**Kick-off memo: in-line solder paste printer**

A rental firm equips temporary circuit board lines and wants an in-line printer that pushes solder paste through a stencil with squeegees. Units move every few weeks, meet new operators each time and get knocked. We expect to build 100 a year, as a middle-priced machine.

**Work**
- Boards from 60 x 60 to 350 x 350 mm, up to 2 kg. The commonest is 300 x 274 x 1.6 mm.
- Customers' stencil frames: 450 to 650 mm wide, up to 550 deep, up to 40 thick, 4 kg.
- Print speed 30 to 100 mm/s. Blade force adjustable around 0.25 N per mm.
- The commonest board passes in 20 s, with one stroke at 100 mm/s.

**Line**
- Boards travel on their edges, at 900 mm on some lines and 940 to 965 mm (IPC-SMEMA-9851) on others, with that standard's signals.
- At most 2.0 m between neighbours.
- 230 V single-phase, 300 W; air at 5 to 7 bar.

**Operators**
- The stencil is lined up by hand: 8 mm each way along and across the line, or 1.5 degrees each way.
- The stencil rises at least 130 mm for wiping underneath. Blades are cleaned in place, and paste is added from the front during the shift.
- Changeover needs hex keys at most.
- If power or air fails, nothing heavy drops, and nothing restarts unasked.

**Moving**
- It rolls through a doorway 1.2 m wide and 2.1 m high, and weighs at most 450 kg.

We have sheet-metal, welding, machining and assembly shops. Suppliers cover castings, extrusions, mouldings, printed plastics, grinding, plating, coating, circuit boards and standard automation parts.

**Design reasoning**

**What the paste asks for**

At 0.25 N/mm, a blade for the common board needs about 70 N. A 25 mm cylinder at 1.5 bar gives 491 mm² x 0.15 = 74 N, and the blade is 280 mm long. With the regulator fully open at 7 bar it gives 344 N, so the table must stand that. The blade must not lift the stencil, and drag must not make the carriage stutter.

**One column behind, no posts in front**

A portal over the conveyor would be stiff, but its posts stand where frames are loaded and paste is added. I choose one rear column and a beam that overhangs forwards. The price is bending: the blade sits 433 mm in front of the shafts, so 74 N makes 32 N m. The bridge on top only ties the two shafts to each other, so they bend as posts from the bed. At 40 mm thick, with an effective 320 mm up to the carrier, they let the blade rise about 0.08 mm (32,000 x 320 / EI x 433). The blade's depth stop is set 0.3 mm past contact, which covers that and the blade's own bend of about 0.1 before drag; whether the stop stays clear under drag is to be tested. 25 mm shafts would give 0.55 in place of the 0.08.

Column, table and conveyor stand on one S235 bed, 15 mm thick and ground on both faces, so their heights start from one plate. Machining the whole welded base would need a larger machine. The base is welded from steel tube with 2 mm walls. Its 80 x 200 legs take a castor and a levelling foot one behind the other.

**Two beam heights, one fine setting**

The beam needs only "up" and "down". A servo screw would add a drive and a brake, so a 63 x 150 cylinder does it. At 5 bar it pushes 1,560 N; carrier, beam, head, arms and stencil are estimated at 75 kg, or 740 N. Pilot check valves on its ports hold the beam if air or power fails.

Print height changes with board thickness. The cylinder therefore hangs from a platform on the same shafts, moved 40 mm by a Tr20 x 4 screw and handwheel. The 4 degree thread angle is self-locking.

**A steady stroke**

A rodless air cylinder would creep unevenly at 30 mm/s. A 60 W gearmotor with inverter drives a 5 mm toothed belt instead: 0.42 N m x 25 x 0.73 / 19.9 mm = 385 N, five times the blade force. The 60 x 220 beam is a 6063 extrusion with the arms' T-slot in it. At about 18 kg/m, a year's beams are under 2 t. Both rail seats carry 1 mm of stock and are milled.

**A head that swings up**

Two squeegees, one for each direction, hang from one arm. It turns on a 12 mm pin and locks at 0, 30 and 45 degrees with an index plunger. Each blade hangs on a rocker that swings 7 degrees each way, so it levels itself. The pair slides 160 mm along the arm to stay over the middle of each board width.

With the slide fully forward, one blade at 1.5 bar puts 74 x 335 / 65 = 380 N on the plunger, which bears 1,200 N. At 7 bar it would be 1,770 N, too much even with the head's weight against it, so the regulator must end at 4 bar, or 1,010 N. The one drawn reaches 8 and its locking knob only holds a setting, so it must be replaced.

**Holding any frame**

Two arms share the beam's face rail with the carriage. A second face rail would free the carriage, but make the beam taller. Cylinders and star screws clamp the frame in channels. M6 thumb screws move each channel 10 mm fore and aft, and a third moves the right arm 10 mm sideways. Opposed fore-and-aft screws turn the frame.

**Carrying, lifting and gripping the board**

The front rail is fixed; a stepper and two linked Tr12 x 3 screws move the rear one from 50 to 400 mm. Edge belts run at about 300 mm/s to a stopper. The table then lifts the board 25 mm off the belts on a support plate, flush with two edge strips. The rear rail closes 2 mm, and two springs grip the board with 37 N.

The 50 mm table cylinder gives 980 N at 5 bar. Table, plate and board take about 320 N, which leaves more than the 344 N worst blade load. Four 16 mm posts in 70 mm ball bushes take the tilt.

**Processes for 100 a year**

Panels and cabinet walls are laser-cut DC01 in 1.5 and 2 mm, folded where they need it; stamping tools would not pay back. Folds stop short of corners so that flanges do not collide. Plates, arms and brackets are milled from 6061, many of them anodised black, and mostly as flat profiles with drilled edges. Conveyor rails are extruded. Table and support plate are ground and hard-chromed, because paste gets wiped off them daily. The PA12 tube box has straight 2.5 mm walls, which suit powder printing.

Guides, cylinders, motors, valves, belts and controls are bought in standard sizes, so the rental firm can replace them locally.

**Leads and hoses**

The cabinet stands over the left part of the conveyor, with a tunnel through it. Leads to the conveyor go down through its floor into the base, where the valves sit. Four 4 mm tubes reach the head in a 12 mm conduit that rises in a steel pipe and arches over. The clamps' tubes go through a distributor on the lifting carrier.

The emergency stop cuts motor power and valve supply. A dump valve vents the manifold. The first press of the start button only resets.

**Building and servicing it**

Weld and coat the base, then fit feet and valves. Bolt down the bed with its shaft seats and table cylinder. Add table, width drive and rails, and set the cabinet over the conveyor. Stand the shafts, and lower platform, carrier and bridge over them. Hang the beam, add its rails, drive and carriage, then arms and head. Wire and pipe the machine and close the covers. Later, the electrics are reached through the cabinet's left side and the valves through the rear panel.

**Check against the brief**

- Boards 60 to 350 mm: rails and stopper meet it. The 280 mm blade covers widths to 275; wider boards need a longer holder, strip and blade, so every machine comes with a second pair, 355 mm long, which is changed with a hex key. It spans a 350 board with 2.5 mm to spare at each end, so 350 is met; at 0.25 N/mm it takes 89 N, or 1.8 bar. The play of the blade screws could leave the edges of the two pairs 0.4 mm apart in height, and the depth stops need a 10 mm spanner. Both pairs are therefore set to one height in their holders, on a gauge, before the machine is delivered. The model shows the short pair. Each size of board also needs its own support plate.
- Frames: all are held, to 750 wide, 600 deep and 43 thick. Because arms and carriage share a rail, and the carriage stops 10 mm short of their buffers, a frame must be 274 mm wider than the board is long, plus twice its sideways trim: centred, 574 for the common board and 624 for a 350. With narrower frames these boards are missed. Will the buyer accept that, or have those stencils made in wider frames? A second face rail would only bring the 274 down to 249: twice 37 mm of overrun, 10 of stopping room, 37.5 of squeegee fork and 40 of channel.
- Speed: the drive is sized for 120 mm/s; smoothness at 30 to be tested.
- Blade force: met, adjustable, with 0.26 N/mm from the air at 1.5 bar.
- 20 s: 7.0 s of transport, 3.0 of beam travel, 3.7 of printing and 2.7 of table, jaw, stopper and squeegees make 16.4 s; to be tested.
- Line height: met, 884 to 979 mm. Signals: two 14-pole sockets, met.
- Length: met, 1,800 mm.
- Alignment: met, 10 mm each way, and 1.7 degrees with a 650 frame.
- Stencil lift: met, 150 mm.
- Paste from the front: met without guards, as nothing stands before the stencil and the common board's middle lies 302 mm behind the base's front. The front guard must open for it.
- Cleaning in place: the blades can be reached, but it is missed as long as nothing balances the head. A hand must take its estimated 8 kg before the pin is drawn. A gas spring must carry part of that; its force, which also loads the plunger, has to be worked out for the slide right back and the head right up, where the head bears least on its hinge and could fly up.
- Changeover with hex keys: met. For another board thickness, four self-locking socket screws set the edge strips flush. A 3 mm key, 20 mm on its short arm, fits into the 30 mm between them and the lowered table. Hexagon screws with locknuts would need a 7 mm spanner. With no locknut to hold a washer, a retaining ring on each lifter pin limits its rise.
- Power: 24 V x 6.1 A = 146 W plus 3 W of signal tower and the 60 W motor; 300 W with losses, to be measured. The 24 V loads all but fill their 150 W supply, even without the sensors, so a larger one must be fitted. Air: met at 5 bar.
- Failure and restart: check valves hold the beam and the raised table, and a restart after a power cut, an emergency stop or a loss of air needs a reset first. Returning air alone would need none, so a pressure switch ahead of the dump valve cuts the safety relay's 24 V below 4 bar. Without the check valve in its lower port, the raised table could sink 40 mm if only the air failed, slowed by its flow controls. To be tested, with the stop circuit.
- Doorway: met without guards, about 1,045 mm with the mains cord's bend, and 1,850 high on castors. Front and back guards may add 155 mm between them, to be checked.
- Mass: 340 kg estimated without guards, to be weighed with them.
- Knocks: not shown. At 979 mm the feet's M16 studs stand free for about 150 mm below the legs, and their bending under a sideways knock must be worked out.
- Price: not costed, so the middle price stays open until parts and hours are added up.

Guarding is missed: front, right end and back have no guard, so hands can reach the moving beam and head; an arm can also reach them through the cabinet's tunnel, 375 mm long and 305 high. The front must get an interlocked one that drops the safety relay when opened, and the other two fixed ones; the tunnel must be closed but for the boards' way, and all reach distances worked out. Opening the front will also vent the clamps, so the touch panel must ask for tight star screws before each run. The model that follows has neither these guards, nor the tunnel's closure, nor the head's gas spring, nor the 4 bar regulator, nor the larger 24 V supply, and must not be released without them. The rear rail can close with about 690 N at half its motor's holding torque, and almost twice that near standstill, so its driver is set to the least current that moves it reliably. That setting is still to be found by test, and the force that is left must be measured. It has no encoder, only a home switch, so lost steps show only at the next homing, which must come before every run.

design.py (build123d, millimetres) builds the pieces and their assembly, and ends with product, the parts list, where each made piece names the folder of its shop programs. Its other words: bodies: what moves as one, the first standing still; joins: how the copies of a body hold; joints: a tree, each at 0 in the pose drawn; stops: copies that meet at the end of a range; couples: gears, screws, belts and cables; followers: pushed along until they touch; springs: their two ends; cables: drawn only; order: each copy with the way it comes from, and how far; show: about six seconds of the product at work; yearly: how many are made in a year; spec: the ratings, loads, sizes and flows of such a product; drives: what moves each axis; tools: tool points with their payload. Part 1 of 5:

FILE: design.py
"""In-line solder paste printer: welded base, portal cabinet, edge-belt conveyor, lifting beam, stencil arms and twin-squeegee head."""

import math
from collections import defaultdict, namedtuple
from contextlib import contextmanager

from build123d import *


# Base
BASE_W, BASE_TOP, SOLE = 1280, 730, 110
BASE_D = 950
LEG_W, LEG_D, SILL, APRON = 80, 200, 40, 80
TUBE_WALL, TUBE_R, TOP_T, FOOT_T, PANEL_T = 2, 2.5, 3, 8, 1.5
BEARER_H, BEARER_YS = 100, (220, 630)
HALF_W, FRAME_TOP = BASE_W / 2, BASE_TOP - TOP_T
LEG_X, LEG_H, SPAN, SIDE_SPAN = HALF_W - LEG_W / 2, FRAME_TOP - SOLE - FOOT_T, BASE_W - 2 * LEG_W, BASE_D - 2 * LEG_D
STILE_X, STILE_H = 568, FRAME_TOP - BEARER_H - SOLE - SILL
FRONT_PANEL_W, FRONT_PANEL_H, PANEL_LIP = 1090, 495, 25
SIDE_PANEL_W, REAR_PANEL_W, PANEL_H, PANEL_Z, PANEL_EDGE = 610, 1190, 562, 399, 12
CASTOR_Y, CASTOR_HOLES, CASTOR_WHEEL, CASTOR_TRAIL, CASTOR_TURNS = 45, (52, 62), 75, 28, (-40, -90, -110, -90)
FOOT_Y, FOOT_D, FOOT_THREAD, FOOT_H = 165, 90, 16, 46
FOOT_STUD = 180  # sets the transport height from 884 to 979, for lines at 900 and at SMEMA's 940 to 965
DECK_Y, DECK_H, DECK_LIP, DECK_SCREW_Y, DECK_SCREW_PITCH = 57, 107, 20, 32, 351
DECK_L = 903
DECK_END_Y, BED_T, BED_PAD_T = 128, 15, 10
BED_TOP = BASE_TOP + BED_T
GRINDING_STOCK = 0.5  # on each face of bed and table
BED_SCREWS = [(-100, 260), (480, 260), (-100, 590), (480, 590), (40, 850), (400, 850)]
CENTRE = 220  # middle of the print station along the conveyor
BED_WINDOWS = [((215, 260), (-105, 425)), ((170, 260), (515, 425)), ((330, 150), (CENTRE, 565)), ((86, 184), (CENTRE, 762))]  # size and middle
TOP_HATCH, TOP_HATCH_Y = (420, 576), 538
WIRE_WAYS, WIRE_WAY_D, LOOM_Z = [(520, 420), (-60, 420), (-70, 760)], 60, 530  # where the conveyor's leads go down into the base
VALVES_AT, VALVE_PITCH, AIR_UNIT_AT, AIR_HOLE_Y = (-220, 675), 23, (850, 440), 700
DUMP_VALVE_X, REGULATOR_Z, REGULATOR_PORTS, AIR_RUN_Z = -420, 585, 30, 370
AIR_HOLE_ZS = (AIR_UNIT_AT[1], REGULATOR_Z - REGULATOR_PORTS / 2, REGULATOR_Z + REGULATOR_PORTS / 2)

# Cabinet
CABINET_W, CABINET_H, CABINET_FRONT, TUNNEL_H, TUNNEL_END = 375, 705, 138, 305, 640
CABINET_T, FLOOR_T = 2, 3
CABINET_X, CABINET_IN, CABINET_SIDE = CABINET_W / 2 - HALF_W, CABINET_W - 2 * CABINET_T, CABINET_W - HALF_W
DOOR_W, DOOR_H, DOOR_Z, DOOR_GAP = 296, 394, 255, 2
DOOR_LIP, DOOR_PIVOT, DOOR_STOP_Z = 16, (-138, 9), -40
DOOR_BLOCK = (20, 2 * (DOOR_PIVOT[1] - CABINET_T), 15)
LATCH_X, LATCH_CUT, LATCH_PIVOT = 88, (24, 76), 24
SCREEN_AT, SCREEN, SCREEN_CUT = (-29, 604), (200, 146), (192, 138)  # 7-inch panel cut-out
BUTTON_X, BUTTON_Z, BUTTON_PITCH, BUTTON_HOLE = 134, 607, 51, 22.5  # IEC 60947-5-1 D22
TOWER_AT, TOWER_D, TOWER_STEM, TOWER_TIER, TOWER_RING = (8, 770), 54, 223, 63, 6
TOWER_KNUCKLE, TOWER_BODY, BUZZER_Z = 74, 108, 193
FAN_AT, FAN_HOLES = (118, 228), 82.5  # 92 mm fan
HATCH, HATCH_AT = (720, 340), (530, 505)  # service opening in the left side
GEAR_PLATE, GEAR_PLATE_T, GEAR_BOSS, GEAR_BOSS_GRID = (690, 320), 2, 12, (660, 290)
DIN_L, DIN_AT = 520, (0, 85)  # EN 60715 TH35 rail
DIN_UNITS = {"Breaker": (-235, 36, 84, 72), "Contactor": (-190, 45, 78, 86), "Safety relay": (-152, 22, 100, 114), "Power supply": (-105, 55, 90, 100),
             "Terminal row": (0, 130, 56, 46), "Line relays": (74, 14, 90, 76), "PLC": (171, 175, 90, 76)}  # place on the rail, width, height, depth
INVERTER, DRIVER, DRIVE_ROW, INVERTER_X, DRIVER_XS = (72, 130, 112), (34, 118, 76), -85, -220, (-90, -10)
BOARD, BOARD_T, BOARD_AT, BOARD_LIFT = (160, 72), 1.6, (190, -85), 8
BOARD_HOLES = [(x, side * y) for x, y in ((-75, 31), (10, 18), (75, 31)) for side in (-1, 1)]  # the middle pair backs the terminals
BOARD_PLUG_XS, BOARD_PLUG_Y, EARTH_AT, FLOOR_EARTH = (-61, 10), 29, (60, -60), (110, 850)
FLOOR_WAY_Y, FLOOR_WAY = 800, (150, 50)  # cable opening to the base
SWITCH_Z, SWITCH_RAIL_L, SWITCH_SCREWS = 230, 84, 64  # main switch behind the door
INLET_UNITS = {"Main switch": (0, 36, 84, 72), "Earth terminal": (22.5, 8, 60, 48)}  # on its rail
DOOR_EARTH, COVER_EARTH = (-95, 70), (250, -120)
GLAND_HOLE, MAINS_AT, BEAM_GLANDS = 16.3, (120, 590), [(915, 520), (915, 420)]
LINE_SOCKETS, LINE_SOCKET_HOLE, LINE_SOCKET_SCREWS = [(-30, 520), (50, 520)], 31, 28.6  # IPC-SMEMA-9851, 14 poles

# Conveyor
RAIL_L, RAIL_T, RAIL_H, RAIL_Z, RAIL_GROOVE_Z = 1800, 25, 52, 836, 872
DATUM_Y, WIDTH, WIDTH_RANGE = 165, 275, (50, 400)  # inner face of the fixed rail; board width
TRANSPORT_Z, EDGE_BELT_W, EDGE_BELT_T = 884, 5, 1.5  # SMEMA edge support
RAIL_LEAD_IN = (18, 3, 8)  # length, width and depth of the flare at each end
IDLER_D, END_IDLER_X, SNUB_X = 20, 880, 26.5
END_IDLER_Z = TRANSPORT_Z - EDGE_BELT_T - IDLER_D / 2
SNUB_Z = END_IDLER_Z - IDLER_D - EDGE_BELT_T
DRIVE_X, DRIVE_Z = 692, 805
DRIVE_D, DRIVE_PLATE_T, SQUARE, SQUARE_Y, DRIVE_MOTOR_Y = 30, 12, 10, (158, 624), 660
SQUARE_HOLE, BELT_BED_L = SQUARE + 0.2, 2 * (END_IDLER_X - 14)
NEMA_SIDE, NEMA_HOLES, NEMA_PILOT, NEMA_L, NEMA_SHAFT, NEMA_FLAT = 56.4, 47.14, 38.1, 76, 21, 0.5  # NEMA 23
STAND_XS, STAND_T, STAND_HALF, STAND_EAR, REAR_STAND_Y = (-178, 566), 20, 46, 58, 625
EAR_H, MOTOR_EAR = 15, 44
FRONT_STAND_Y, REAR_Y = DATUM_Y - RAIL_T / 2, DATUM_Y + WIDTH
GUIDE_Z, GUIDE_OFFSET, GUIDE_D, GUIDE_L, REAR_STAND_TOP = 785, 26, 20, 492, 805
NUT_POST_W, BUSH_POST_W, SADDLE_FLANGE, SADDLE_EAR = 34, 46, 8, 66
SADDLE_DROP = 27
WIDTH_LEAD, WIDTH_PULLEY_D, WIDTH_PULLEY_Y, WIDTH_MOTOR_Y = 3, 22.2, 638, 696
WIDTH_BELT_Y, WIDTH_BELT_W, WIDTH_BELT_T = WIDTH_PULLEY_Y + 7, 9, 1.2  # HTD 3M
JOCKEY_X, JOCKEY_Z, JOCKEY_TRAVEL, JOCKEY_EAR = 450, 770, 18, 22
GUARD_X, GUARD_Y, GUARD_H = (-228, 564), (612, 667), 38  # over the width belt
TROUGH_X, TROUGH_Y, TROUGH_Z, TROUGH_LEAD = (606, 655, 722), (178, 646), (776, 828), (440, 761)  # under the square shaft
STRIP_L, STRIP_T, EDGE_BAR_T, STRIP_PITCH = 345, 3, 10, 75
JAW_T, JAW_TRAVEL, JAW_WALL, JAW_GUIDE_PITCH, JAW_SPRING_PITCH = 6, 2, 14, 270, 150  # the rear strip is a sprung jaw
JAW_FLOOR, JAW_Z = EDGE_BAR_T - JAW_T, EDGE_BAR_T - JAW_T / 2
CLAMP_BLOCK_H, FACING_H = 45, 10  # from the rail's foot; it ends 3 under the board
CLAMP_BLOCK_T, CLAMP_FOOT_H, CLAMP_BLOCK_PITCH, FACING_T, FACING_SUNK = 12, 21, 140, 3, 2
LIFTER_X, LIFTER_D, LIFTER_L, TAPPET = 112, 8, 67, 1.6  # the tappet screws set the strips flush with the board
LIFTER_RING, LIFTER_GROOVE = (7.6, 10.6, 0.8), (1.2, 2.1)  # DIN 471; the groove is measured from the pin's foot
TABLE_W, TABLE_TOP, TABLE_SLOT_X = 590, 785, 245
TABLE_T, TABLE_Y, TABLE_EDGES, TABLE_STROKE = 11, 365, (-223, 239), 40  # front and rear edge from the cylinder
TABLE_Z = TABLE_TOP - TABLE_T
TABLE_TONGUE, TABLE_SLOT, TABLE_SLOT_Y = (400, 108), (300, 12), 60  # the leads rise beside the tongue; the slots take the bolts of a board jig
POST_D, POST_L, POST_GRID = 16, 140, (300, 160)
TABLE_TOOLING = [(-150, 0), (150, 0)]  # hold the table on the mill
SUPPORT, SUPPORT_DROP = (330, 236, 7), 15  # a plate for each board width; it waits so far under a travelling board
SUPPORT_POST_D, SUPPORT_GRID, SUPPORT_NOTCH = 25, (220, 160), (25, 22)  # the notch clears the stopper
SUPPORT_WAY, SUPPORT_LIFT = (-0.23, -0.35, 1), 1200  # it is lifted out to the front, between left arm and head
SUPPORT_POST_H = TRANSPORT_Z - SUPPORT_DROP - SUPPORT[2] - TABLE_TOP
STOPPER_Z, STOPPER_PLATE_T, STOP_D, STOP_H = 863, 8, 20, 13  # raised, the head reaches from 5.7 under the board to 5.7 over it; lowered, it ends 2.7 under it
STOPPER_SLOT, STOPPER_SLOT_Z, STOPPER_PITCH = (19, 68), 843, 24
STOPPER_HOLES = [272 + STOPPER_PITCH * k for k in range(10)]  # centres boards 50 to 420 long
ENTRY_SENSOR_X, ENTRY_SENSOR_DROP = -674, 44
BOARD_SENSOR_XS, BOARD_SENSOR_Z, BOARD_SENSOR_DROP = (ENTRY_SENSOR_X, 212, 820), 846, 16
WORK, WORK_X, WORK_RUN = (300, WIDTH - 1, 1.6), 800, 1900
STOPPER_X = CENTRE + (WORK[0] + STOP_D) / 2
WORK_ARC = 100000

# Column
SHAFT_D, SHAFT_X, SHAFT_Y = 40, 150, 735
SHAFT_L, SHAFT_SUNK, SEAT_D, SEAT_FLOOR, SEAT_FLANGE, SEAT_CIRCLE, SEAT_SPIGOT = 900, 64, 94, 15, 14, 76, (50, 12)
LIFT_STROKE, LIFT_OUT, LIFT_Y = 150, 40, 780
HEIGHT_Y, HEIGHT_LEAD, HEIGHT_RANGE = 705, 4, (-5, 35)
PLATFORM_Z, PLATFORM_T = 750, 20
CARRIER_W, CARRIER_T, CARRIER_Z, WEB_X, WEB_T = 396, 25, 950, 26, 20
CARRIER_D, FACE_W, FACE_T, FACE_H, WEB_H, WEB_D = 136, 450, 15, 210, 240, 90
YOKE_T, YOKE_W, YOKE_DROP, YOKE_FLAT, YOKE_KNEE, YOKE_TOE = 8, 40, 123, 34, 116, 196
HOOD_W, HOOD_Y, HOOD_TOP, HOOD_SCREW_X = 410, 672, 1586, 160
HOOD_D, HOOD_H, HOOD_FRONT_H, BRIDGE_T, BRIDGE_SEAT = 134, 291, 191, 25, 5
STEM_D, STEM_H, STEM_FOOT, WHEEL_D, WHEEL_LOBES = 40, 45, (54, 6), 120, 7
STEM_PIN, STEM_PIN_Z = 8, 24  # the beam hangs on this pin, 42 kN in double shear
CONDUIT_AT = (440, 735)
DISTRIBUTOR_AT = (300, 1100)
PIPE_AT, PIPE_D, PIPE_L = (505, 738), 25, 820
PIPE_WALL, PIPE_FOOT_T = 4, 8

# Beam
BEAM_X, BEAM_Y, BEAM_Z, BEAM_H = (-258, 712), 590, 1025, 220
BEAM_T, BEAM_WALL = 60, 10
BEAM_L, BEAM_MID, BEAM_TOP, BEAM_BACK = BEAM_X[1] - BEAM_X[0], sum(BEAM_X) / 2, BEAM_Z + BEAM_H, BEAM_Y + BEAM_T
FACE_RAIL_Z, TOP_RAIL_Y, SLOT_Z, SLOT_LIP, SLOT_DEPTH = 1108, 608, 1045, 4, 14
GUIDE_H, BLOCK_L, BLOCK_HOLES = 30, 77.5, (36, 32)  # size 20 profile rail
GUIDE_W, SHOULDER, SEAT_STOCK = 20, 3, 1  # each rail lies against a shoulder on a milled seat
BEAM_PLATE, BEAM_PLATE_Z, BEAM_PLATE_PITCH = (230, 56, 3), 1056, 92
RAIL_HOLES = [-430 + 60 * k for k in range(16)]
ROD_D, ROD_Z, ROD_GAP, ROD_OUT, ROD_L, ROD_SUPPORT_PITCH, STROKE_SENSOR_X = 6, 1178, 32, 12, 950, 455, 230
FLAG, FLAG_Z = (30, 16, 4), 1191  # steel, 1 mm from the stroke switches
LEAD_HOLE_XS, LEAD_HOLE_Z = (-190, 640), 1145  # the sensor leads run inside the beam
PULLEY_XS, PULLEY_Y, PULLEY_Z, PULLEY_TEETH, PULLEY_D = (-205, 670), 632, 1360, 25, 38.6  # HTD 5M
BELT_W, BELT_T, BRACKET_T, BRACKET_Z = 15, 1.8, 12, 1082
GEARBOX_OFFSET, GEARBOX_CIRCLE = 18, 104  # 90-frame spur gearbox: its shaft lies above the middle of its bolts
BRACKET_SCREWS, BRACKET_SCREW_Z, BELT_CLAMP, BELT_CLAMP_T = (40, 124), 1160, (42, 34), 6
TAKE_UP = 10  # the idler bracket slides so far to tension the belt
COVER_X, COVER_Y, COVER_TOP, COVER_H = (-261, 734), 560, 1442, 150
COVER_D, BELT_GUARD = 108, (880, 126)
END_PLATE_Z, END_PLATE_T = 1160, 10
HEAD_X, TRAVERSE = 370, 570
CARRIAGE_W, CARRIAGE_T, CARRIAGE_Z, SADDLE_PLATE_D = 140, 12, (1023, 1290), 89
CARRIAGE_Y, CARRIAGE_TOP = BEAM_Y - GUIDE_H, BEAM_TOP + GUIDE_H + CARRIAGE_T
BELT_POST_H = PULLEY_Z - PULLEY_D / 2 - BELT_T - CARRIAGE_TOP
BUFFER_L = 20  # on the hangers; it gives 1.3 under 500 N, and the rail blocks are 3.7 apart

# Head, measured from its hinge with the head down
HINGE_Y, HINGE_Z, SWING, SWING_LOCKS = 525, 1215, 30, (0, 30, 45)
HEEL, LUG_H = CARRIAGE_Y - CARRIAGE_T - HINGE_Y, 50
HINGE_BLOCK_T, HINGE_BLOCK_NOSE, HINGE_BLOCK_TOP = 22, -104, 36
HINGE_BLOCK_CHIN = 51  # cut back at 45 degrees
LOCK_AT, LOCK_LUG_T, LOCK_PIN, LOCK_TRAVEL = (-63, 17), 26, 10, 8
LOCK_HOLE, LOCK_BUSH, LOCK_RISE = 10.5, (18, 12), 0.2  # the heel screw is set until the pin just clears the bush's lower flank
HEEL_SEAT, HEEL_Z = 8, -46
HEAD_ARM_T, HEAD_W, HEAD_PLATE_T, HEAD_REACH, HEAD_TOP, HEAD_BOTTOM = 20, 85, 12, 317, 42, -98
HEAD_NOSE, HEAD_ROOF_L, GUIDE_BLOCK = 205, 177, (80, 112, 60)
SQUEEGEE_X, SQUEEGEE_Y, SQUEEGEE_STROKE, FLAT_CYLINDER = 20, -265, 50, (34, 80, 100)
HEAD_SLIDE = (-70, 90)  # puts the rocker pins over the middle of boards 50 to 370 wide, and within 15 of it at 400
CHEEK_T, CHEEK_H, CHEEK_END, GUIDE_WEB, HEAD_POST_AT = 12, 40, 195, 12, (30, 51)
HEAD_CLAMP_Y, HEAD_CLAMP_Z, SLIDE_PIN, SLIDE_PIN_PITCH, SLIDE_PLAY = 162, HEAD_BOTTOM + CHEEK_H / 2, 10, 40, 0.1
GUIDE_TOP = HEAD_BOTTOM + GUIDE_BLOCK[2]
DEPTH_SCREW_L, DEPTH_THREAD, DEPTH_SET = 45, 15, 32  # off the board the blade stops 0.3 into the foil
CROSSHEAD_Z, CROSSHEAD_T, GUIDE_ROD_D, GUIDE_ROD_Y, GUIDE_ROD_L = 28, 10, 10, 27, 128
FORK, FORK_ROOF, ROCKER_PIN = (35, 70, 46), 14, 32
ROCKER_T, ROCKER_L, ROCKER_TOP, ROCKER_DROP = 20, 196, -18, 68
ROCKER_TILT = 7  # each way; under the raised head it hangs nose down on its stop
FORK_Z = CROSSHEAD_Z - GUIDE_ROD_L
BLADE_L, BLADE_W, BLADE_T = 280, 32, 0.3  # for boards to 275 wide; wider ones take a longer holder, strip and blade
BLADE_STOCK = 0.2  # the working edge is cut so much wider, and ground straight
BLADE_ANGLE, BLADE_TIP = 60, (7, -102)  # tip from the rocker pin
BLADE_SCREW, BLADE_PITCH, HOLDER_PITCH, HOLDER_SCREW_Z = 22, 60, 46, -57
HOLDER_X, HOLDER_TOE, BLADE_STRIP_W, BLADE_STRIP_T = 14, -91, 20, 4
RIB_TOP = -47  # the holder's rib lies in a rebate of the rocker
TUBE_BOX, TUBE_BOX_WALL, TUBE_BOX_SCREWS = (72, 56, 50), 2.5, (60, 44)
THROTTLE_ARM, THROTTLE_H = 13, 23  # a squeegee's flow control takes its tube upright, beside the needle

# Stencil arms, measured from the middle of the print station
ARM_X, FRAME_W, FRAME_RANGE, TRIM = 290, 520, (370, 750), 10  # frames to 600 deep; one under 430 goes in lengthwise, so that the ledges clear the edge strips
HANGER_W, HANGER_T, HANGER_Z = 60, 16, (968, 1150)
HANGER_WAIST, ARM_DOWEL_PITCH = (14, 28, 54), 14  # the foot is cut back to pass a turned frame 40 thick
ARM_IN, ARM_T, ARM_Y, ARM_Z, ARM_ROOT_Z = 292, 25, (85, CARRIAGE_Y - HANGER_T), (946, 984), (970, 1018)
CHANNEL_Y, CHANNEL_L, CHANNEL_Z, CHANNEL_H, CHANNEL_W = 230, 270, 944, 73, 56
CHANNEL_WALL, CHANNEL_ROOF, LEDGE_T, LEDGE_W = 14, 15, 5, 44
MINI_H, MINI_Z, MINI_BLOCK, MINI_HOLES = 16, 967, 59, (25, 25)  # size 15 miniature rail
CLAMP_X, CLAMP_PITCH, STAR_PITCH, PAD_H = 240, 210, 70, 19
TRIM_Y_X, TRIM_Y_Z, TRIM_X_Z, TRIM_WALL, TRIM_NUT, TRIM_FOOT = 298, 993, 1072, 12, 7, 10
TRIM_SLIDE, TRIM_SLIDE_Z, TRIM_EAR, CHANNEL_WINDOW = (12, 96), (950, 1001), (20, 16), 134
PIVOT_X, PIVOT_D, PIVOT_L, PIVOT_TURN = ARM_IN - MINI_H - TRIM_SLIDE[0] / 2, 8, 20, 2.55  # opposed Y trims turn the clamped frame 2.1 degrees each way
NOSE_T = 10
PAD_STUD, PAD_RELIEF, KEY_W, KEY_DEPTH = 10, 4.5, 8, 3
ARM_LOCK_X, ARM_LOCK_T, SLOT_NUT_L = 66, 14, 20  # lock screw of the right arm, from its hanger
ARM_RANGE = [(w - FRAME_W) / 2 for w in FRAME_RANGE]
SLOT_STOPS = [CENTRE + side * (x + travel + end * (SLOT_NUT_L + 5) / 2) for side, x in ((-1, ARM_X), (1, ARM_X + ARM_LOCK_X)) for end, travel in zip((-1, 1), ARM_RANGE)]

Compact = namedtuple("Compact", "side length bore rod stroke out holes")  # ISO 21287 air cylinders
CLAMP_CYLINDER = Compact(35.5, 67, 20, 10, 30, 6, 22)
TABLE_CYLINDER = Compact(65.5, 45 + TABLE_STROKE, 50, 16, TABLE_STROKE, 8, 46.5)
STOP_CYLINDER = Compact(27.5, 33, 12, 6, 10, 4.5, 18)
SQUEEGEE_CYLINDER = Compact(FLAT_CYLINDER[0], FLAT_CYLINDER[2], 25, 10, SQUEEGEE_STROKE, 16, 60)
Flanged = namedtuple("Flanged", "bore body length flange thick circle")  # flanged ball bushes and lead nuts
LIFT_BUSH = Flanged(SHAFT_D, 60, 80, 96, 13, 78)
WIDTH_BUSH = Flanged(GUIDE_D, 32, 42, 54, 8, 43)
POST_BUSH = Flanged(POST_D, 28, 70, 48, 6, 38)
HEIGHT_NUT = Flanged(20, 32, 40, 56, 10, 44)
WIDTH_NUT = Flanged(12, 22, 30, 44, 6, 32)
Coil = namedtuple("Coil", "wire outer active_coils free_length fitted_length")  # compression springs
JAW_SPRING = Coil(0.7, 5, 9, 17.5, 13)  # the two grip the board with 37 N
TRIM_SPRING = Coil(1.4, 15, 9, 60, 34)  # 27 to 60 N keep a Y screw on one flank

PRESS, RUN = 0.02, 0.03  # how much smaller the seat of a bearing or dowel is (bushes come oversize for an H7 bore); play in a bush

# Metric screws by diameter
PITCH = {3: 0.5, 4: 0.7, 5: 0.8, 6: 1, 8: 1.25, 10: 1.5, 12: 1.75, 16: 2}
CLEARANCE = {3: 3.4, 4: 4.5, 5: 5.5, 6: 6.6, 8: 9, 10: 11, 12: 13.5}
COUNTERBORE = {3: 6.5, 4: 8, 5: 9.5, 6: 11, 8: 14, 10: 17.5}
CAP_HEAD = {3: 5.5, 4: 7, 5: 8.5, 6: 10, 8: 13, 10: 16, 12: 18}
SOCKET = {3: 2.5, 4: 3, 5: 4, 6: 5, 8: 6, 10: 8, 12: 10}
BUTTON_HEAD = {3: 5.7, 4: 7.6, 5: 9.5, 6: 10.5}
CLINCH = {3: (4.2, 6.3, 1.5), 4: (5.4, 7.9, 2), 5: (6.4, 8.7, 2), 6: (8.7, 11, 4)}  # self-clinching nuts: hole, body, height

UP, DOWN, LEFT, RIGHT, FRONT, BACK = (0, 0, 1), (0, 0, -1), (-1, 0, 0), (1, 0, 0), (0, -1, 0), (0, 1, 0)
SIDES = (-1, 1)
CUT = Mode.SUBTRACT
STANDING = (Align.CENTER, Align.CENTER, Align.MIN)


# Features


def at(x=0, y=0, z=0, way=UP, across=None):
    """A place whose z axis points along way."""
    return Location(Plane((x, y, z), across or (BACK if abs(Vector(way).X) > 0.01 else RIGHT), way))


def row(pitch, count=2, middle=0):
    return [middle + pitch * (k - (count - 1) / 2) for k in range(count)]


def grid(size, middle=(0, 0), count=(2, 2)):
    return [(a, b) for a in row(size[0], count[0], middle[0]) for b in row(size[1], count[1], middle[1])]


def bolt_circle(diameter):
    return grid((diameter / math.sqrt(2),) * 2)


def mirrored(half):
    """A whole outline from its right half."""
    return half + [(-p[0], *p[1:]) for p in reversed(half)]


def outline(corners, plane=Plane.XY):
    """A sketch through the corners; a third number rounds that corner."""
    with BuildSketch(plane) as sketch:
        Polygon(*[c[:2] for c in corners], align=None)
        for x, y, radius in (c for c in corners if len(c) == 3):
            fillet(sketch.vertices().sort_by_distance((x, y, 0))[0], radius)
    return sketch.sketch


def pane(size, middle=(0, 0), radius=0, plane=Plane.XY):
    with BuildSketch(plane) as sketch:
        with Locations(middle):
            RectangleRounded(*size, radius) if radius else Rectangle(*size)
    return sketch.sketch


def folded(line, thickness, plane, radius=None):
    """The section of a bent sheet that lies to the left of the line."""
    radius, points = radius or thickness, [Vector(p) for p in line]
    ways = [(b - a).normalized() for a, b in zip(points, points[1:])]
    near, far = [], []
    for point, before, after in zip(points, [ways[0], *ways], [*ways, ways[-1]]):
        other = point + Vector(UP).cross(before + after) * (thickness / (1 + before.dot(after)))
        turn = before.cross(after).Z
        near.append((point.X, point.Y, radius + thickness * (turn > 0))[: 3 if turn else 2])
        far.append((other.X, other.Y, radius + thickness * (turn < 0))[: 3 if turn else 2])
    return outline(near + far[::-1], plane)


def belt_loop(wheels, thickness):
    """A belt's section in the XZ plane. Wheels are (x, z, radius), anticlockwise; one that presses on its back has a negative radius."""
    with BuildSketch(Plane.XZ) as sketch:
        for grown, mode in ((thickness, Mode.ADD), (0, CUT)):
            circles = [(Vector(x, z), r + grown - thickness * (r < 0)) for x, z, r in wheels]
            runs = []
            for (a, ra), (b, rb) in zip(circles, circles[1:] + circles[:1]):
                heading = math.atan2((b - a).Y, (b - a).X) + math.asin((ra - rb) / (b - a).length)
                outward = Vector(math.sin(heading), -math.cos(heading))
                runs.append((a + outward * ra, b + outward * rb))
            with BuildLine():
                for (start, end), (following, _) in zip(runs, runs[1:] + runs[:1]):
                    Line(start, end)
                    TangentArc(end, following, tangent=end - start)
            make_face(mode=mode)
    return sketch.sketch


def block(x, y, z, mode=Mode.ADD):
    """A box; each size is a centred length or a pair of limits."""
    limits = [sorted(v) if isinstance(v, tuple) else (-v / 2, v / 2) for v in (x, y, z)]
    with Locations(tuple(sum(v) / 2 for v in limits)):
        Box(*(b - a for a, b in limits), mode=mode)


def boss(diameter, length, *places, mode=Mode.ADD):
    with Locations(*places or [at()]):
        Cylinder(diameter / 2, length, align=STANDING, mode=mode)


def bore(diameter, depth, *places, lead_in=0):
    boss(diameter, depth, *places, mode=CUT)
    if lead_in:
        with Locations(*places or [at()]):
            Cone(diameter / 2 + lead_in, diameter / 2, lead_in, align=STANDING, mode=CUT)


def hexagon(across, z=0):
    with BuildSketch(Plane.XY.offset(z)) as sketch:
        RegularPolygon(across / 2, 6, major_radius=False)
    return sketch.sketch


def turned(*profile):
    """Revolves corners given as (diameter, z)."""
    revolve(outline([(p[0] / 2, *p[1:]) for p in profile], Plane.XZ), Axis.Z)


ScrewHole = namedtuple("ScrewHole", "kind point way d depth pitch", defaults=[0])
HOLES = defaultdict(list)  # each piece's hole series, in its own frame; the layout below fills it, screw by screw


def screw_holes(builder, piece, pilots=True):
    """Cuts the clearance holes, head seats and tapped holes of the piece. A tapped hole that would leave a thin floor goes through."""
    solid, cuts = builder.part.solids()[0], defaultdict(list)
    for hole in HOLES[piece]:
        point, way = Vector(hole.point), Vector(hole.way)
        place, depth = Location(Plane(point, z_dir=way)), hole.depth
        if hole.kind == "countersink":
            with Locations(place):
                Cone(hole.d / 2, hole.d / 2 - depth, depth, align=STANDING, mode=CUT)
            continue
        if hole.kind == "tapped" and pilots:
            pilot, floor = depth + 2 * hole.pitch, 0.3 * hole.d + 1
            if all(solid.is_inside(point + way * reach) for reach in (depth, pilot + floor)):
                cuts[round(hole.d - hole.pitch, 1), pilot].append(place)
            else:
                depth = pilot + floor + hole.d / 2 if solid.is_inside(point + way * depth) else depth
        cuts[hole.d, depth].append(place)
    for (diameter, depth), places in cuts.items():
        bore(diameter, depth, *places)


# Base


def frame_tube(piece, size, length, plane):
    with BuildPart() as tube:
        with BuildSketch(plane):
            RectangleRounded(*size, TUBE_R)
            RectangleRounded(size[0] - 2 * TUBE_WALL, size[1] - 2 * TUBE_WALL, TUBE_R - TUBE_WALL, mode=CUT)
        extrude(amount=length / 2, both=True)
        screw_holes(tube, piece)
    return tube.part


def make_leg():
    return frame_tube("Leg", (LEG_W, LEG_D), LEG_H, Plane.XY)


def make_right_rear_leg():
    return frame_tube("Right rear leg", (LEG_W, LEG_D), LEG_H, Plane.XY)


def make_apron():
    return frame_tube("Apron", (APRON, APRON), SPAN, Plane.YZ)


def make_rear_apron():
    return frame_tube("Rear apron", (APRON, APRON), SPAN, Plane.YZ)


def make_side_rail():
    return frame_tube("Side rail", (LEG_W, APRON), SIDE_SPAN, Plane.XZ)


def make_side_sill():
    return frame_tube("Side sill", (LEG_W, SILL), SIDE_SPAN, Plane.XZ)


def make_front_sill():
    return frame_tube("Front sill", (SILL, SILL), SPAN, Plane.YZ)


def make_rear_sill():
    return frame_tube("Rear sill", (SILL, SILL), SPAN, Plane.YZ)


def make_front_bearer():
    return frame_tube("Front bearer", (SILL, BEARER_H), SPAN, Plane.YZ)


def make_rear_bearer():
    return frame_tube("Rear bearer", (SILL, BEARER_H), SPAN, Plane.YZ)


def make_stile():
    return frame_tube("Stile", (SILL, SILL), STILE_H, Plane.XY)


def make_foot_plate():
    with BuildPart() as plate:
        extrude(pane((LEG_W, LEG_D), radius=TUBE_R), amount=FOOT_T)
        screw_holes(plate, "Foot plate")
    return plate.part


def make_top_sheet():
    with BuildPart() as sheet:
        extrude(pane((BASE_W, BASE_D), (0, BASE_D / 2), TUBE_R), amount=TOP_T)
        extrude(pane(TOP_HATCH, (CENTRE, TOP_HATCH_Y), 10), amount=TOP_T, mode=CUT)
        extrude(pane([size + 20 for size in FLOOR_WAY], (CABINET_X, FLOOR_WAY_Y), 20), amount=TOP_T, mode=CUT)
        extrude(pane(*BED_WINDOWS[-1], 10), amount=TOP_T, mode=CUT)
        extrude(pane((120, 50), (CONDUIT_AT[0] + 30, CONDUIT_AT[1]), 10), amount=TOP_T, mode=CUT)
        bore(WIRE_WAY_D, TOP_T, *[at(x, y) for x, y in WIRE_WAYS])
        screw_holes(sheet, "Top sheet")
    return sheet.part


def make_bed_pad():
    with BuildPart() as pad:
        extrude(pane((SILL, SILL), radius=2), amount=BED_PAD_T)
        screw_holes(pad, "Bed pad")
    return pad.part


def make_front_panel():
    """Its sides and foot are folded back; its head lies on the bearer."""
    half, relief = FRONT_PANEL_W / 2, 2 * PANEL_T + 1
    with BuildPart() as panel:
        extrude(folded([(-half, PANEL_LIP), (-half, 0), (half, 0), (half, PANEL_LIP)], PANEL_T, Plane.XY.offset(relief)), amount=STILE_H - 2 * relief)
        extrude(folded([(0, FRONT_PANEL_H), (0, 0), (PANEL_LIP, 0)], PANEL_T, Plane.YZ), amount=half - relief, both=True)
        screw_holes(panel, "Front panel")
    return panel.part


def flat_panel(piece, size, vents=0, holes=()):
    with BuildPart() as panel:
        with BuildSketch():
            RectangleRounded(*size, 5)
            if vents:
                with GridLocations(90, 14, vents, 6):
                    SlotOverall(70, 6, mode=CUT)
        extrude(amount=PANEL_T)
        for diameter, place in holes:
            bore(diameter, PANEL_T, place)
        screw_holes(panel, piece)
    return panel.part


def make_left_panel():
    return flat_panel("Left panel", (SIDE_PANEL_W, PANEL_H))


def make_right_panel():
    return flat_panel("Right panel", (SIDE_PANEL_W, PANEL_H), holes=[(16, at(AIR_HOLE_Y - BASE_D / 2, z - PANEL_Z)) for z in AIR_HOLE_ZS])


def make_rear_panel():
    return flat_panel("Rear panel", (REAR_PANEL_W, PANEL_H), vents=4)


def make_deck():
    with BuildPart() as deck:
        line = [(3, 0), (DECK_Y + PANEL_T, 0), (DECK_Y + PANEL_T, DECK_H - PANEL_T), (CABINET_FRONT, DECK_H - PANEL_T), (CABINET_FRONT, DECK_H + DECK_LIP)]
        extrude(folded(line, PANEL_T, Plane.YZ), amount=DECK_L / 2, both=True)
        screw_holes(deck, "Deck")
    return deck.part


def make_deck_end():
    front, top = DECK_Y + PANEL_T, DECK_H - PANEL_T
    with BuildPart() as end:
        extrude(outline([(front, 0), (DECK_END_Y, 0), (DECK_END_Y, top), (front, top, PANEL_T)], Plane.YZ), amount=PANEL_T / 2, both=True)
    return end.part


def make_bed():
    """Carries table, conveyor and column; both faces are ground."""
    with BuildPart() as bed:
        extrude(outline([(-260, 132, 5), (-90, 132, 5), (-90, 215, 15), (470, 215, 15), (470, 132, 5), (635, 132, 5), (635, 690, 5), (555, 690, 15), (555, 790, 5), (440, 790, 15),
                         (440, 885, 5), (0, 885, 5), (0, 650, 15), (-130, 650, 15), (-130, 720, 5), (-260, 720, 5)]), amount=BED_T)
        for size, middle in BED_WINDOWS:
            extrude(pane(size, middle, 10), amount=BED_T, mode=CUT)
        bore(SEAT_SPIGOT[0], BED_T, *[at(x, SHAFT_Y, BED_T, DOWN) for x in row(2 * SHAFT_X, 2, CENTRE)], lead_in=0.5)
        bore(POST_BUSH.body, BED_T, *[at(x, y, BED_T, DOWN) for x, y in grid(POST_GRID, (CENTRE, TABLE_Y))], lead_in=0.5)
        bore(24, BED_T, at(CENTRE, TABLE_Y), at(*PIPE_AT), at(*CONDUIT_AT))
        screw_holes(bed, "Bed")
    return bed.part


# Cabinet: its sheets are drawn about the middle of its lower front edge


def make_cabinet_shell():
    with BuildPart() as shell:
        extrude(folded([(BASE_D, 0), (BASE_D, CABINET_H), (0, CABINET_H), (0, 0)], CABINET_T, Plane.YZ), amount=CABINET_IN / 2, both=True)
        extrude(pane((DOOR_W + 2 * DOOR_GAP, DOOR_H + 2 * DOOR_GAP), (0, DOOR_Z), 1, Plane.XZ), amount=-CABINET_T, mode=CUT)
        extrude(pane(SCREEN_CUT, SCREEN_AT, 1, Plane.XZ), amount=-CABINET_T, mode=CUT)
        bore(BUTTON_HOLE, CABINET_T, *[at(BUTTON_X, 0, z, BACK) for z in row(BUTTON_PITCH, 3, BUTTON_Z)])
        bore(20, CABINET_T, at(*TOWER_AT, CABINET_H, DOWN))
        bore(GLAND_HOLE, CABINET_T, at(MAINS_AT[0], BASE_D, MAINS_AT[1], FRONT))
        bore(LINE_SOCKET_HOLE, CABINET_T, *[at(x, BASE_D, z, FRONT) for x, z in LINE_SOCKETS])
        screw_holes(shell, "Cabinet shell")
    return shell.part


def portal():
    bend = 2 * CABINET_T
    return outline([(0, 0), (CABINET_FRONT, 0), (CABINET_FRONT, TUNNEL_H, CABINET_T), (TUNNEL_END, TUNNEL_H, CABINET_T), (TUNNEL_END, 0), (BASE_D, 0),
                    (BASE_D, CABINET_H, bend), (0, CABINET_H, bend)], Plane.YZ)


def make_cabinet_left_side():
    with BuildPart() as side:
        extrude(portal(), amount=CABINET_T)
        extrude(pane(HATCH, HATCH_AT, 8, Plane.YZ), amount=CABINET_T, mode=CUT)
        screw_holes(side, "Cabinet left side")
    return side.part


def make_cabinet_right_side():
    with BuildPart() as side:
        extrude(portal(), amount=CABINET_T)
        bore(GLAND_HOLE, CABINET_T, *[at(0, y, z, RIGHT) for y, z in BEAM_GLANDS])
    return side.part


def make_tunnel_liner():
    with BuildPart() as liner:
        extrude(folded([(CABINET_FRONT, 0), (CABINET_FRONT, TUNNEL_H), (TUNNEL_END, TUNNEL_H), (TUNNEL_END, 0)], CABINET_T, Plane.YZ), amount=CABINET_IN / 2, both=True)
        bore(86, CABINET_T, at(FAN_AT[0], TUNNEL_END, FAN_AT[1], BACK))
        screw_holes(liner, "Tunnel liner")
    return liner.part


def make_front_floor():
    with BuildPart() as floor:
        block(CABINET_IN, CABINET_FRONT - 2 * CABINET_T, (0, FLOOR_T))
        screw_holes(floor, "Front floor")
    return floor.part


def make_rear_floor():
    with BuildPart() as floor:
        block(CABINET_IN, (TUNNEL_END + CABINET_T - FLOOR_WAY_Y, BASE_D - CABINET_T - FLOOR_WAY_Y), (0, FLOOR_T))
        extrude(pane(FLOOR_WAY, radius=10), amount=FLOOR_T, mode=CUT)
        screw_holes(floor, "Rear floor")
    return floor.part


def make_door():
    relief = 2 * PANEL_T + 0.5
    with BuildPart() as door:
        extrude(folded([(-DOOR_W / 2, DOOR_LIP), (-DOOR_W / 2, 0), (DOOR_W / 2, 0), (DOOR_W / 2, DOOR_LIP)], PANEL_T, Plane.XY), amount=DOOR_H / 2 - relief, both=True)
        extrude(folded([(DOOR_LIP, DOOR_H / 2), (0, DOOR_H / 2), (0, -DOOR_H / 2), (DOOR_LIP, -DOOR_H / 2)], PANEL_T, Plane.YZ), amount=DOOR_W / 2 - relief, both=True)
        extrude(pane(LATCH_CUT, (LATCH_X, 0), 1, Plane.XZ), amount=-PANEL_T, mode=CUT)
        bore(5.3, DOOR_H, at(*DOOR_PIVOT, -DOOR_H / 2))
    return door.part


def make_door_block():
    with BuildPart() as lug:
        block(*DOOR_BLOCK[:2], (0, DOOR_BLOCK[2]))
        bore(5 - PRESS, DOOR_BLOCK[2], lead_in=0.3)
    return lug.part


def make_door_stop():
    with BuildPart() as stop:
        extrude(pane((28, 20), radius=2, plane=Plane.XZ), amount=-FLOOR_T)
    return stop.part


def make_plate_boss():
    with BuildPart() as spacer:
        boss(12, GEAR_BOSS)
        screw_holes(spacer, "Plate boss")
    return spacer.part


def make_gear_plate():
    with BuildPart() as plate:
        extrude(pane(GEAR_PLATE, radius=5), amount=-GEAR_PLATE_T)
        screw_holes(plate, "Gear plate")
    return plate.part


def make_service_cover():
    return flat_panel("Service cover", (HATCH[0] + 40, HATCH[1] + 40), vents=3)


def make_valve_board():
    with BuildPart() as board:
        extrude(pane(BOARD), amount=BOARD_T)
        bore(3.2, BOARD_T, *[at(x, y) for x, y in BOARD_HOLES])
    return board.part


# Conveyor and table


def rail_section(inward):
    """Corners (y, z) from the foot of the inner face: a groove outside, and the belt's bed inside."""
    bed, groove = TRANSPORT_Z - EDGE_BELT_T - RAIL_Z, RAIL_GROOVE_Z - RAIL_Z
    corners = [(0, 0), (0, bed - 5), (EDGE_BELT_W + 1, bed - 5), (EDGE_BELT_W + 1, bed), (0, bed), (0, RAIL_H), (1 - RAIL_T, RAIL_H), (-RAIL_T, RAIL_H - 1),
               (-RAIL_T, groove + 2.5), (4 - RAIL_T, groove + 2.5), (4 - RAIL_T, groove - 2.5), (-RAIL_T, groove - 2.5), (-RAIL_T, 1), (1 - RAIL_T, 0)]
    return [(inward * y, z) for y, z in corners]


def rail_flare(side, inward):
    """The two ends (x, y) of a lead-in for the board."""
    return [(side * (RAIL_L / 2 - RAIL_LEAD_IN[0]), 0), (side * RAIL_L / 2, -inward * RAIL_LEAD_IN[1])]


def conveyor_rail(piece, inward):
    with BuildPart() as rail:
        extrude(outline(rail_section(inward), Plane.YZ), amount=RAIL_L / 2, both=True)
        for side in SIDES:  # the bed ends short of the idlers
            block((side * BELT_BED_L / 2, side * RAIL_L / 2), (0, inward * 10), (0, RAIL_H), CUT)
            extrude(outline([*rail_flare(side, inward), (side * RAIL_L / 2, 0)], Plane.XY.offset(RAIL_H)), amount=RAIL_LEAD_IN[2], dir=DOWN, mode=CUT)
        lifters = [at(x, -inward * RAIL_T / 2, RAIL_H, DOWN) for x in row(2 * LIFTER_X, 2, CENTRE)]
        bore(12, RAIL_H, *lifters, lead_in=0.5)
        screw_holes(rail, piece)
    return rail.part


def make_front_rail():
    return conveyor_rail("Front rail", 1)


def make_rear_rail():
    return conveyor_rail("Rear rail", -1)


def footed(half, ear, height):
    """An upright plate with an ear at each side of its foot."""
    return outline(mirrored([(ear + 8, 0), (ear + 8, EAR_H), (half, EAR_H, 6.5), (half, height, 3)]), Plane.XZ)


def bearing_seat(diameter, width, thickness, place):
    bore(diameter - PRESS, width, place, lead_in=0.5)
    bore(diameter - 4, thickness, place)


def stand(piece, height, inward):
    with BuildPart() as plate:
        extrude(footed(STAND_HALF, STAND_EAR, height), amount=STAND_T / 2, both=True)
        bore(GUIDE_D, STAND_T, at(GUIDE_OFFSET, inward * STAND_T / 2, GUIDE_Z - BED_TOP, (0, -inward, 0)), lead_in=0.5)
        bearing_seat(22, 7, STAND_T, at(-GUIDE_OFFSET, inward * STAND_T / 2, GUIDE_Z - BED_TOP, (0, -inward, 0)))  # 608
        screw_holes(plate, piece)
    return plate.part


def make_front_stand():
    return stand("Front stand", RAIL_Z - BED_TOP, 1)


def make_rear_stand():
    return stand("Rear stand", REAR_STAND_TOP - BED_TOP, -1)


def make_jockey_stand():
    """Its roller is slid up to tension the width belt."""
    with BuildPart() as plate:
        extrude(footed(11, JOCKEY_EAR, 46), amount=DRIVE_PLATE_T)
        with BuildSketch(Plane.XZ):
            with Locations((0, JOCKEY_Z - BED_TOP)):
                SlotOverall(JOCKEY_TRAVEL + 8.4, 8.4, rotation=90)
        extrude(amount=DRIVE_PLATE_T, mode=CUT)
        screw_holes(plate, "Jockey stand")
    return plate.part


def make_width_guard():
    """Lies on the rear stands; its skirts stop short of shafts and coupling."""
    (front, back), bend = GUARD_Y, 2 * PANEL_T
    with BuildPart() as guard:
        block(GUARD_X, (front + bend, back - bend), (-PANEL_T, 0))
        for line, start, end in (([(REAR_STAND_Y, 0), (front, 0), (front, -GUARD_H)], STAND_XS[0] + STAND_HALF, STAND_XS[1] - STAND_HALF),
                                 ([(back, -GUARD_H), (back, 0), (REAR_STAND_Y, 0)], STAND_XS[0] - GUIDE_OFFSET + 14, STAND_XS[1] - GUIDE_OFFSET - 8)):
            extrude(folded(line, PANEL_T, Plane.YZ.offset(start)), amount=end - start)
        screw_holes(guard, "Width guard")
    return guard.part


def make_shaft_guard():
    """Shields square shaft and coupling from the side and from below; the rear pulley plate travels in it."""
    (foot, riser, wall), (floor, rim) = TROUGH_X, (z - BED_TOP for z in TROUGH_Z)
    with BuildPart() as guard:
        extrude(folded([(foot, 0), (riser, 0), (riser, floor), (wall, floor), (wall, rim)], PANEL_T, Plane.XZ.offset(-TROUGH_Y[1])), amount=TROUGH_Y[1] - TROUGH_Y[0])
        block((foot, STAND_XS[1] + STAND_EAR + 11), (REAR_STAND_Y - STAND_T, TROUGH_Y[1]), (0, PANEL_T), CUT)  # clears the rear stand
        bore(16, PANEL_T, at(riser, TROUGH_LEAD[0], TROUGH_LEAD[1] - BED_TOP, LEFT))
        screw_holes(guard, "Shaft guard")
    return guard.part


def make_saddle():
    """Carries the rear rail on two short posts: one for the width nut, one for the ball bush."""
    top = RAIL_Z - GUIDE_Z
    under, nut, bush = top - SADDLE_FLANGE, row(NUT_POST_W, 2, -GUIDE_OFFSET), row(BUSH_POST_W, 2, GUIDE_OFFSET)
    with BuildPart() as saddle:
        extrude(outline([(nut[0], top), (nut[0], -SADDLE_DROP), (nut[1], -SADDLE_DROP), (nut[1], under, 5.5), (bush[0], under, 5.5), (bush[0], -SADDLE_DROP),
                         (bush[1], -SADDLE_DROP), (bush[1], under, 5.5), (SADDLE_EAR, under), (SADDLE_EAR, top)], Plane.XZ), amount=-RAIL_T)
        bore(WIDTH_BUSH.body, RAIL_T, at(GUIDE_OFFSET, RAIL_T, 0, FRONT), lead_in=0.5)
        bore(WIDTH_NUT.body, RAIL_T, at(-GUIDE_OFFSET, RAIL_T, 0, FRONT), lead_in=0.5)
        screw_holes(saddle, "Saddle")
    return saddle.part


def make_width_motor_plate():
    with BuildPart() as plate:
        extrude(footed(32, MOTOR_EAR, GUIDE_Z - BED_TOP + 32), amount=DRIVE_PLATE_T)
        bore(NEMA_PILOT + 0.1, DRIVE_PLATE_T, at(0, 0, GUIDE_Z - BED_TOP, FRONT), lead_in=0.5)
        screw_holes(plate, "Width motor plate")
    return plate.part


def make_pulley_plate():
    with BuildPart() as plate:
        extrude(outline(mirrored([(24, -24, 10), (24, RAIL_Z - DRIVE_Z)]), Plane.XZ), amount=-DRIVE_PLATE_T)
        bearing_seat(32, 7, DRIVE_PLATE_T, at(way=BACK))  # 6804
        screw_holes(plate, "Pulley plate")
    return plate.part


def make_shaft_bracket():
    """Reaches out from the bed, and holds the motor at the far end of the square shaft."""
    foot = BED_TOP - DRIVE_Z
    with BuildPart() as bracket:
        extrude(outline([(-127, foot), (-62, foot), (-28, -32, 10), (32, -32, 3), (32, 32, 3), (-32, 32, 3), (-80, foot + EAR_H, 7), (-127, foot + EAR_H)], Plane.XZ), amount=DRIVE_PLATE_T)
        bore(NEMA_PILOT + 0.1, DRIVE_PLATE_T, at(way=FRONT), lead_in=0.5)
        screw_holes(bracket, "Shaft bracket")
    return bracket.part


def ground_shaft(piece, diameter, length):
    with BuildPart() as shaft:
        boss(diameter, length)
        chamfer(shaft.edges().filter_by(GeomType.CIRCLE), 0.5)
        screw_holes(shaft, piece)
    return shaft.part


def make_width_shaft():
    return ground_shaft("Width shaft", GUIDE_D, GUIDE_L)


def make_table_post():
    return ground_shaft("Table post", POST_D, POST_L)


def make_lifter_pin():
    """Its groove takes the ring that keeps it in the rail."""
    d, groove, (low, high) = LIFTER_D, LIFTER_RING[0], LIFTER_GROOVE
    with BuildPart() as pin:
        turned((0, 0), (d - 1, 0), (d, 0.5), (d, low), (groove, low), (groove, high), (d, high), (d, LIFTER_L - 0.5), (d - 1, LIFTER_L), (0, LIFTER_L))
        screw_holes(pin, "Lifter pin")
    return pin.part


def make_square_shaft():
    length = SQUARE_Y[1] - SQUARE_Y[0]
    with BuildPart() as shaft:
        block(SQUARE, SQUARE, (0, length))
        turned((0, length), (8, length), (8, length + 12.5), (7, length + 13), (0, length + 13))
    return shaft.part


def make_drive_pulley():
    seat = 20 + PRESS / 2  # 6804
    with BuildPart() as pulley:
        turned((0, -7), (19, -7), (seat, -6.5), (seat, 0), (23, 0), (23, 0.5), (DRIVE_D, 0.5), (DRIVE_D, 6.5), (DRIVE_D + 5, 6.5), (DRIVE_D + 5, 8), (0, 8))
        block(SQUARE_HOLE, SQUARE_HOLE, 20, CUT)
    return pulley.part

def make_belt_idler():
    with BuildPart() as idler:
        seat = 16 - PRESS / 2  # 625
        turned((seat + 0.6, 0), (IDLER_D, 0), (IDLER_D, 5.5), (IDLER_D + 2.4, 5.5), (IDLER_D + 2.4, 7), (14, 7), (14, 5), (seat, 5), (seat, 0.3))
    return idler.part


def make_edge_bar():
    with BuildPart() as bar:
        block(STRIP_L, RAIL_T, (0, EDGE_BAR_T))
        screw_holes(bar, "Edge bar")
    return bar.part


def make_jaw_carrier():
    """Drawn from the rail's inner face. The jaw slides on its floor, and the springs sit in its wall."""
    wall = RAIL_T + JAW_TRAVEL
    with BuildPart() as carrier:
        block(STRIP_L, (0, wall), (0, JAW_FLOOR))
        block(STRIP_L, (wall, wall + JAW_WALL), (0, EDGE_BAR_T + STRIP_T - 1))
        bore(JAW_SPRING.outer + 0.3, JAW_SPRING.fitted_length - JAW_TRAVEL, *[at(x, wall, JAW_Z, BACK) for x in row(JAW_SPRING_PITCH)])
        bore(4.2, JAW_WALL, *[at(x, wall, JAW_Z, BACK) for x in row(JAW_GUIDE_PITCH)])
        screw_holes(carrier, "Jaw carrier")
    return carrier.part


def make_jaw():
    with BuildPart() as jaw:
        block(STRIP_L, RAIL_T, (0, JAW_T))
        screw_holes(jaw, "Jaw")
    return jaw.part


def make_clamp_block():
    """The fixed lower half of the rear clamp, drawn from the rail's inner face. Both runs of the belt pass behind its wall."""
    with BuildPart() as clamp:
        block(STRIP_L, (-CLAMP_BLOCK_T, 0), (0, CLAMP_BLOCK_H))
        block(STRIP_L, (-EDGE_BELT_W - 2, 0), (CLAMP_FOOT_H, CLAMP_BLOCK_H), CUT)
        block(STRIP_L, (-CLAMP_BLOCK_T, FACING_SUNK - CLAMP_BLOCK_T), (CLAMP_BLOCK_H - FACING_H, CLAMP_BLOCK_H), CUT)
        screw_holes(clamp, "Clamp block")
    return clamp.part


def make_clamp_facing():
    """A rubbing strip; it keeps the rising support plate clear of belt and jaw."""
    with BuildPart() as facing:
        block(STRIP_L, (-FACING_T, 0), (-FACING_H, 0))
    return facing.part


def coil_spring(size):
    with BuildPart() as coil:
        boss(size.outer, size.fitted_length)
        bore(size.outer - 2 * size.wire, size.fitted_length)
    return coil.part


def make_jaw_spring():
    return coil_spring(JAW_SPRING)


def make_edge_strip():
    with BuildPart() as strip:
        extrude(pane((STRIP_L, RAIL_T), radius=2), amount=STRIP_T)
        screw_holes(strip, "Edge strip")
    return strip.part


def make_table():
    """Both faces are ground."""
    (front, rear), tongue = TABLE_EDGES, TABLE_TONGUE[0] / 2
    with BuildPart() as table:
        extrude(outline(mirrored([(tongue, front, 8), (tongue, front + TABLE_TONGUE[1], 15), (TABLE_W / 2, front + TABLE_TONGUE[1], 8), (TABLE_W / 2, rear, 8)])), amount=TABLE_T)
        with BuildSketch():
            with Locations(*[(x, TABLE_SLOT_Y) for x in row(2 * TABLE_SLOT_X)]):
                SlotOverall(*TABLE_SLOT, rotation=90)
        extrude(amount=TABLE_T, mode=CUT)
        bore(CLEARANCE[8], TABLE_T, *[at(*spot) for spot in TABLE_TOOLING])
        screw_holes(table, "Table")
    return table.part


def make_table_spacer():
    with BuildPart() as spacer:
        boss(20, TABLE_Z - BASE_TOP - TABLE_CYLINDER.out)
        screw_holes(spacer, "Table spacer")
    return spacer.part


def make_support_plate():
    """Backs the board under the blades. Both faces are ground."""
    x, y = SUPPORT[0] / 2, SUPPORT[1] / 2
    notch_x, notch_y = x - SUPPORT_NOTCH[0], SUPPORT_NOTCH[1] - y
    with BuildPart() as plate:
        extrude(outline([(-x, -y, 4), (notch_x, -y, 4), (notch_x, notch_y, 4), (x, notch_y, 4), (x, y, 4), (-x, y, 4)]), amount=SUPPORT[2])
        screw_holes(plate, "Support plate")
    return plate.part


def make_support_post():
    with BuildPart() as post:
        boss(SUPPORT_POST_D, SUPPORT_POST_H)
        chamfer(post.edges().filter_by(GeomType.CIRCLE), 0.5)
        bore(12.1, 3.2)  # the magnet lies 0.2 above the sole
        screw_holes(post, "Support post")
    return post.part


def make_stopper_plate():
    """Lies on the fixed rail's inner face, under the belt and above the table's reach."""
    with BuildPart() as plate:
        with BuildSketch(Plane.XZ):
            with Locations((STOPPER_SLOT[1] / 2 - 4, 0)):
                RectangleRounded(STOPPER_SLOT[1] + 24, 26, 2)
            with Locations((sum(STOPPER_SLOT) / 2, 0)):
                SlotCenterToCenter(STOPPER_SLOT[1] - STOPPER_SLOT[0], CLEARANCE[4], mode=CUT)
        extrude(amount=-STOPPER_PLATE_T)
        screw_holes(plate, "Stopper plate")
    return plate.part


def make_board_stop():
    with BuildPart() as stop:
        boss(STOP_D, STOP_H)
        screw_holes(stop, "Board stop")
    return stop.part


# Column: its plates are drawn about the point midway between the shafts


def make_lift_shaft():
    return ground_shaft("Lift shaft", SHAFT_D, SHAFT_L)


def make_shaft_seat():
    """Its spigot centres it in the bed, so that the shaft enters one bore only."""
    spigot, top, floor = SEAT_SPIGOT[0] - RUN, SEAT_SPIGOT[1], -SHAFT_SUNK - SEAT_FLOOR
    with BuildPart() as seat:
        turned((0, top), (spigot - 2, top), (spigot, top - 1), (spigot, 0), (SEAT_D, 0), (SEAT_D, -SEAT_FLANGE), (58, -SEAT_FLANGE), (58, floor), (0, floor))
        bore(SHAFT_D, SHAFT_SUNK + top, at(z=top, way=DOWN), lead_in=1)  # H7 on a g6 shaft: 0.01 to 0.05 of play
        screw_holes(seat, "Shaft seat")
    return seat.part


def make_platform():
    front, back = HEIGHT_Y - SHAFT_Y - 31, LIFT_Y - SHAFT_Y + 39
    with BuildPart() as platform:
        extrude(outline(mirrored([(45, front, 10), (SHAFT_X + 35, -35, 20), (SHAFT_X + 35, 35, 20), (45, back, 10)])), amount=PLATFORM_T)
        bore(50, PLATFORM_T, *[at(x, 0, PLATFORM_T, DOWN) for x in row(2 * SHAFT_X)], lead_in=0.5)
        bore(45, PLATFORM_T, at(0, LIFT_Y - SHAFT_Y), lead_in=0.5)  # ISO 15552 collar
        bore(HEIGHT_NUT.body, PLATFORM_T, at(0, HEIGHT_Y - SHAFT_Y), lead_in=0.5)
        screw_holes(platform, "Platform")
    return platform.part


def carrier_plate(piece):
    front = BEAM_BACK + FACE_T - SHAFT_Y
    with BuildPart() as plate:
        block(CARRIER_W, (front, front + CARRIER_D), (0, CARRIER_T))
        bore(SHAFT_D + 4, CARRIER_T, *[at(x) for x in row(2 * SHAFT_X)])
        bore(24, CARRIER_T, at(0, HEIGHT_Y - SHAFT_Y))
        screw_holes(plate, piece)
    return plate.part


def make_lower_carrier_plate():
    return carrier_plate("Lower carrier plate")


def make_upper_carrier_plate():
    return carrier_plate("Upper carrier plate")


def make_carrier_web():
    with BuildPart() as web:
        block(WEB_T, (0, WEB_D), (0, WEB_H))
        screw_holes(web, "Carrier web")
    return web.part


def make_carrier_face():
    with BuildPart() as face:
        block(FACE_W, (0, FACE_T), (-FACE_H, 0))
        screw_holes(face, "Carrier face")
    return face.part


def make_yoke():
    with BuildPart() as yoke:
        half = [(YOKE_FLAT, -YOKE_DROP), (YOKE_KNEE, -YOKE_T), (YOKE_TOE, -YOKE_T)]
        extrude(folded([(-x, z) for x, z in half[::-1]] + half, YOKE_T, Plane.XZ, 10), amount=YOKE_W / 2, both=True)
        bore(17, YOKE_T, at(z=-YOKE_DROP))
        screw_holes(yoke, "Yoke")
    return yoke.part


def make_bridge():
    front = HOOD_Y + PANEL_T - SHAFT_Y
    with BuildPart() as bridge:
        extrude(pane((HOOD_W - 2 * PANEL_T, HOOD_D - 2 * PANEL_T), (0, front + HOOD_D / 2 - PANEL_T), 2), amount=BRIDGE_T)
        bore(SHAFT_D, BRIDGE_SEAT, *[at(x) for x in row(2 * SHAFT_X)], lead_in=0.5)
        screw = at(0, HEIGHT_Y - SHAFT_Y, BRIDGE_T, DOWN)
        bore(35, 9, screw, lead_in=0.5)  # 51104
        bore(26, BRIDGE_T, screw)
        screw_holes(bridge, "Bridge")
    return bridge.part


def make_wheel_stem():
    """Pinned to the height screw, it carries the beam on the thrust bearing; the handwheel only turns it."""
    with BuildPart() as stem:
        turned((20.2, 0), (STEM_FOOT[0], 0), STEM_FOOT, (STEM_D, STEM_FOOT[1] + 2), (STEM_D, STEM_H - 1), (STEM_D - 2, STEM_H), (20.2, STEM_H))
        bore(STEM_PIN, STEM_D, at(-STEM_D / 2, 0, STEM_PIN_Z, RIGHT))
    return stem.part
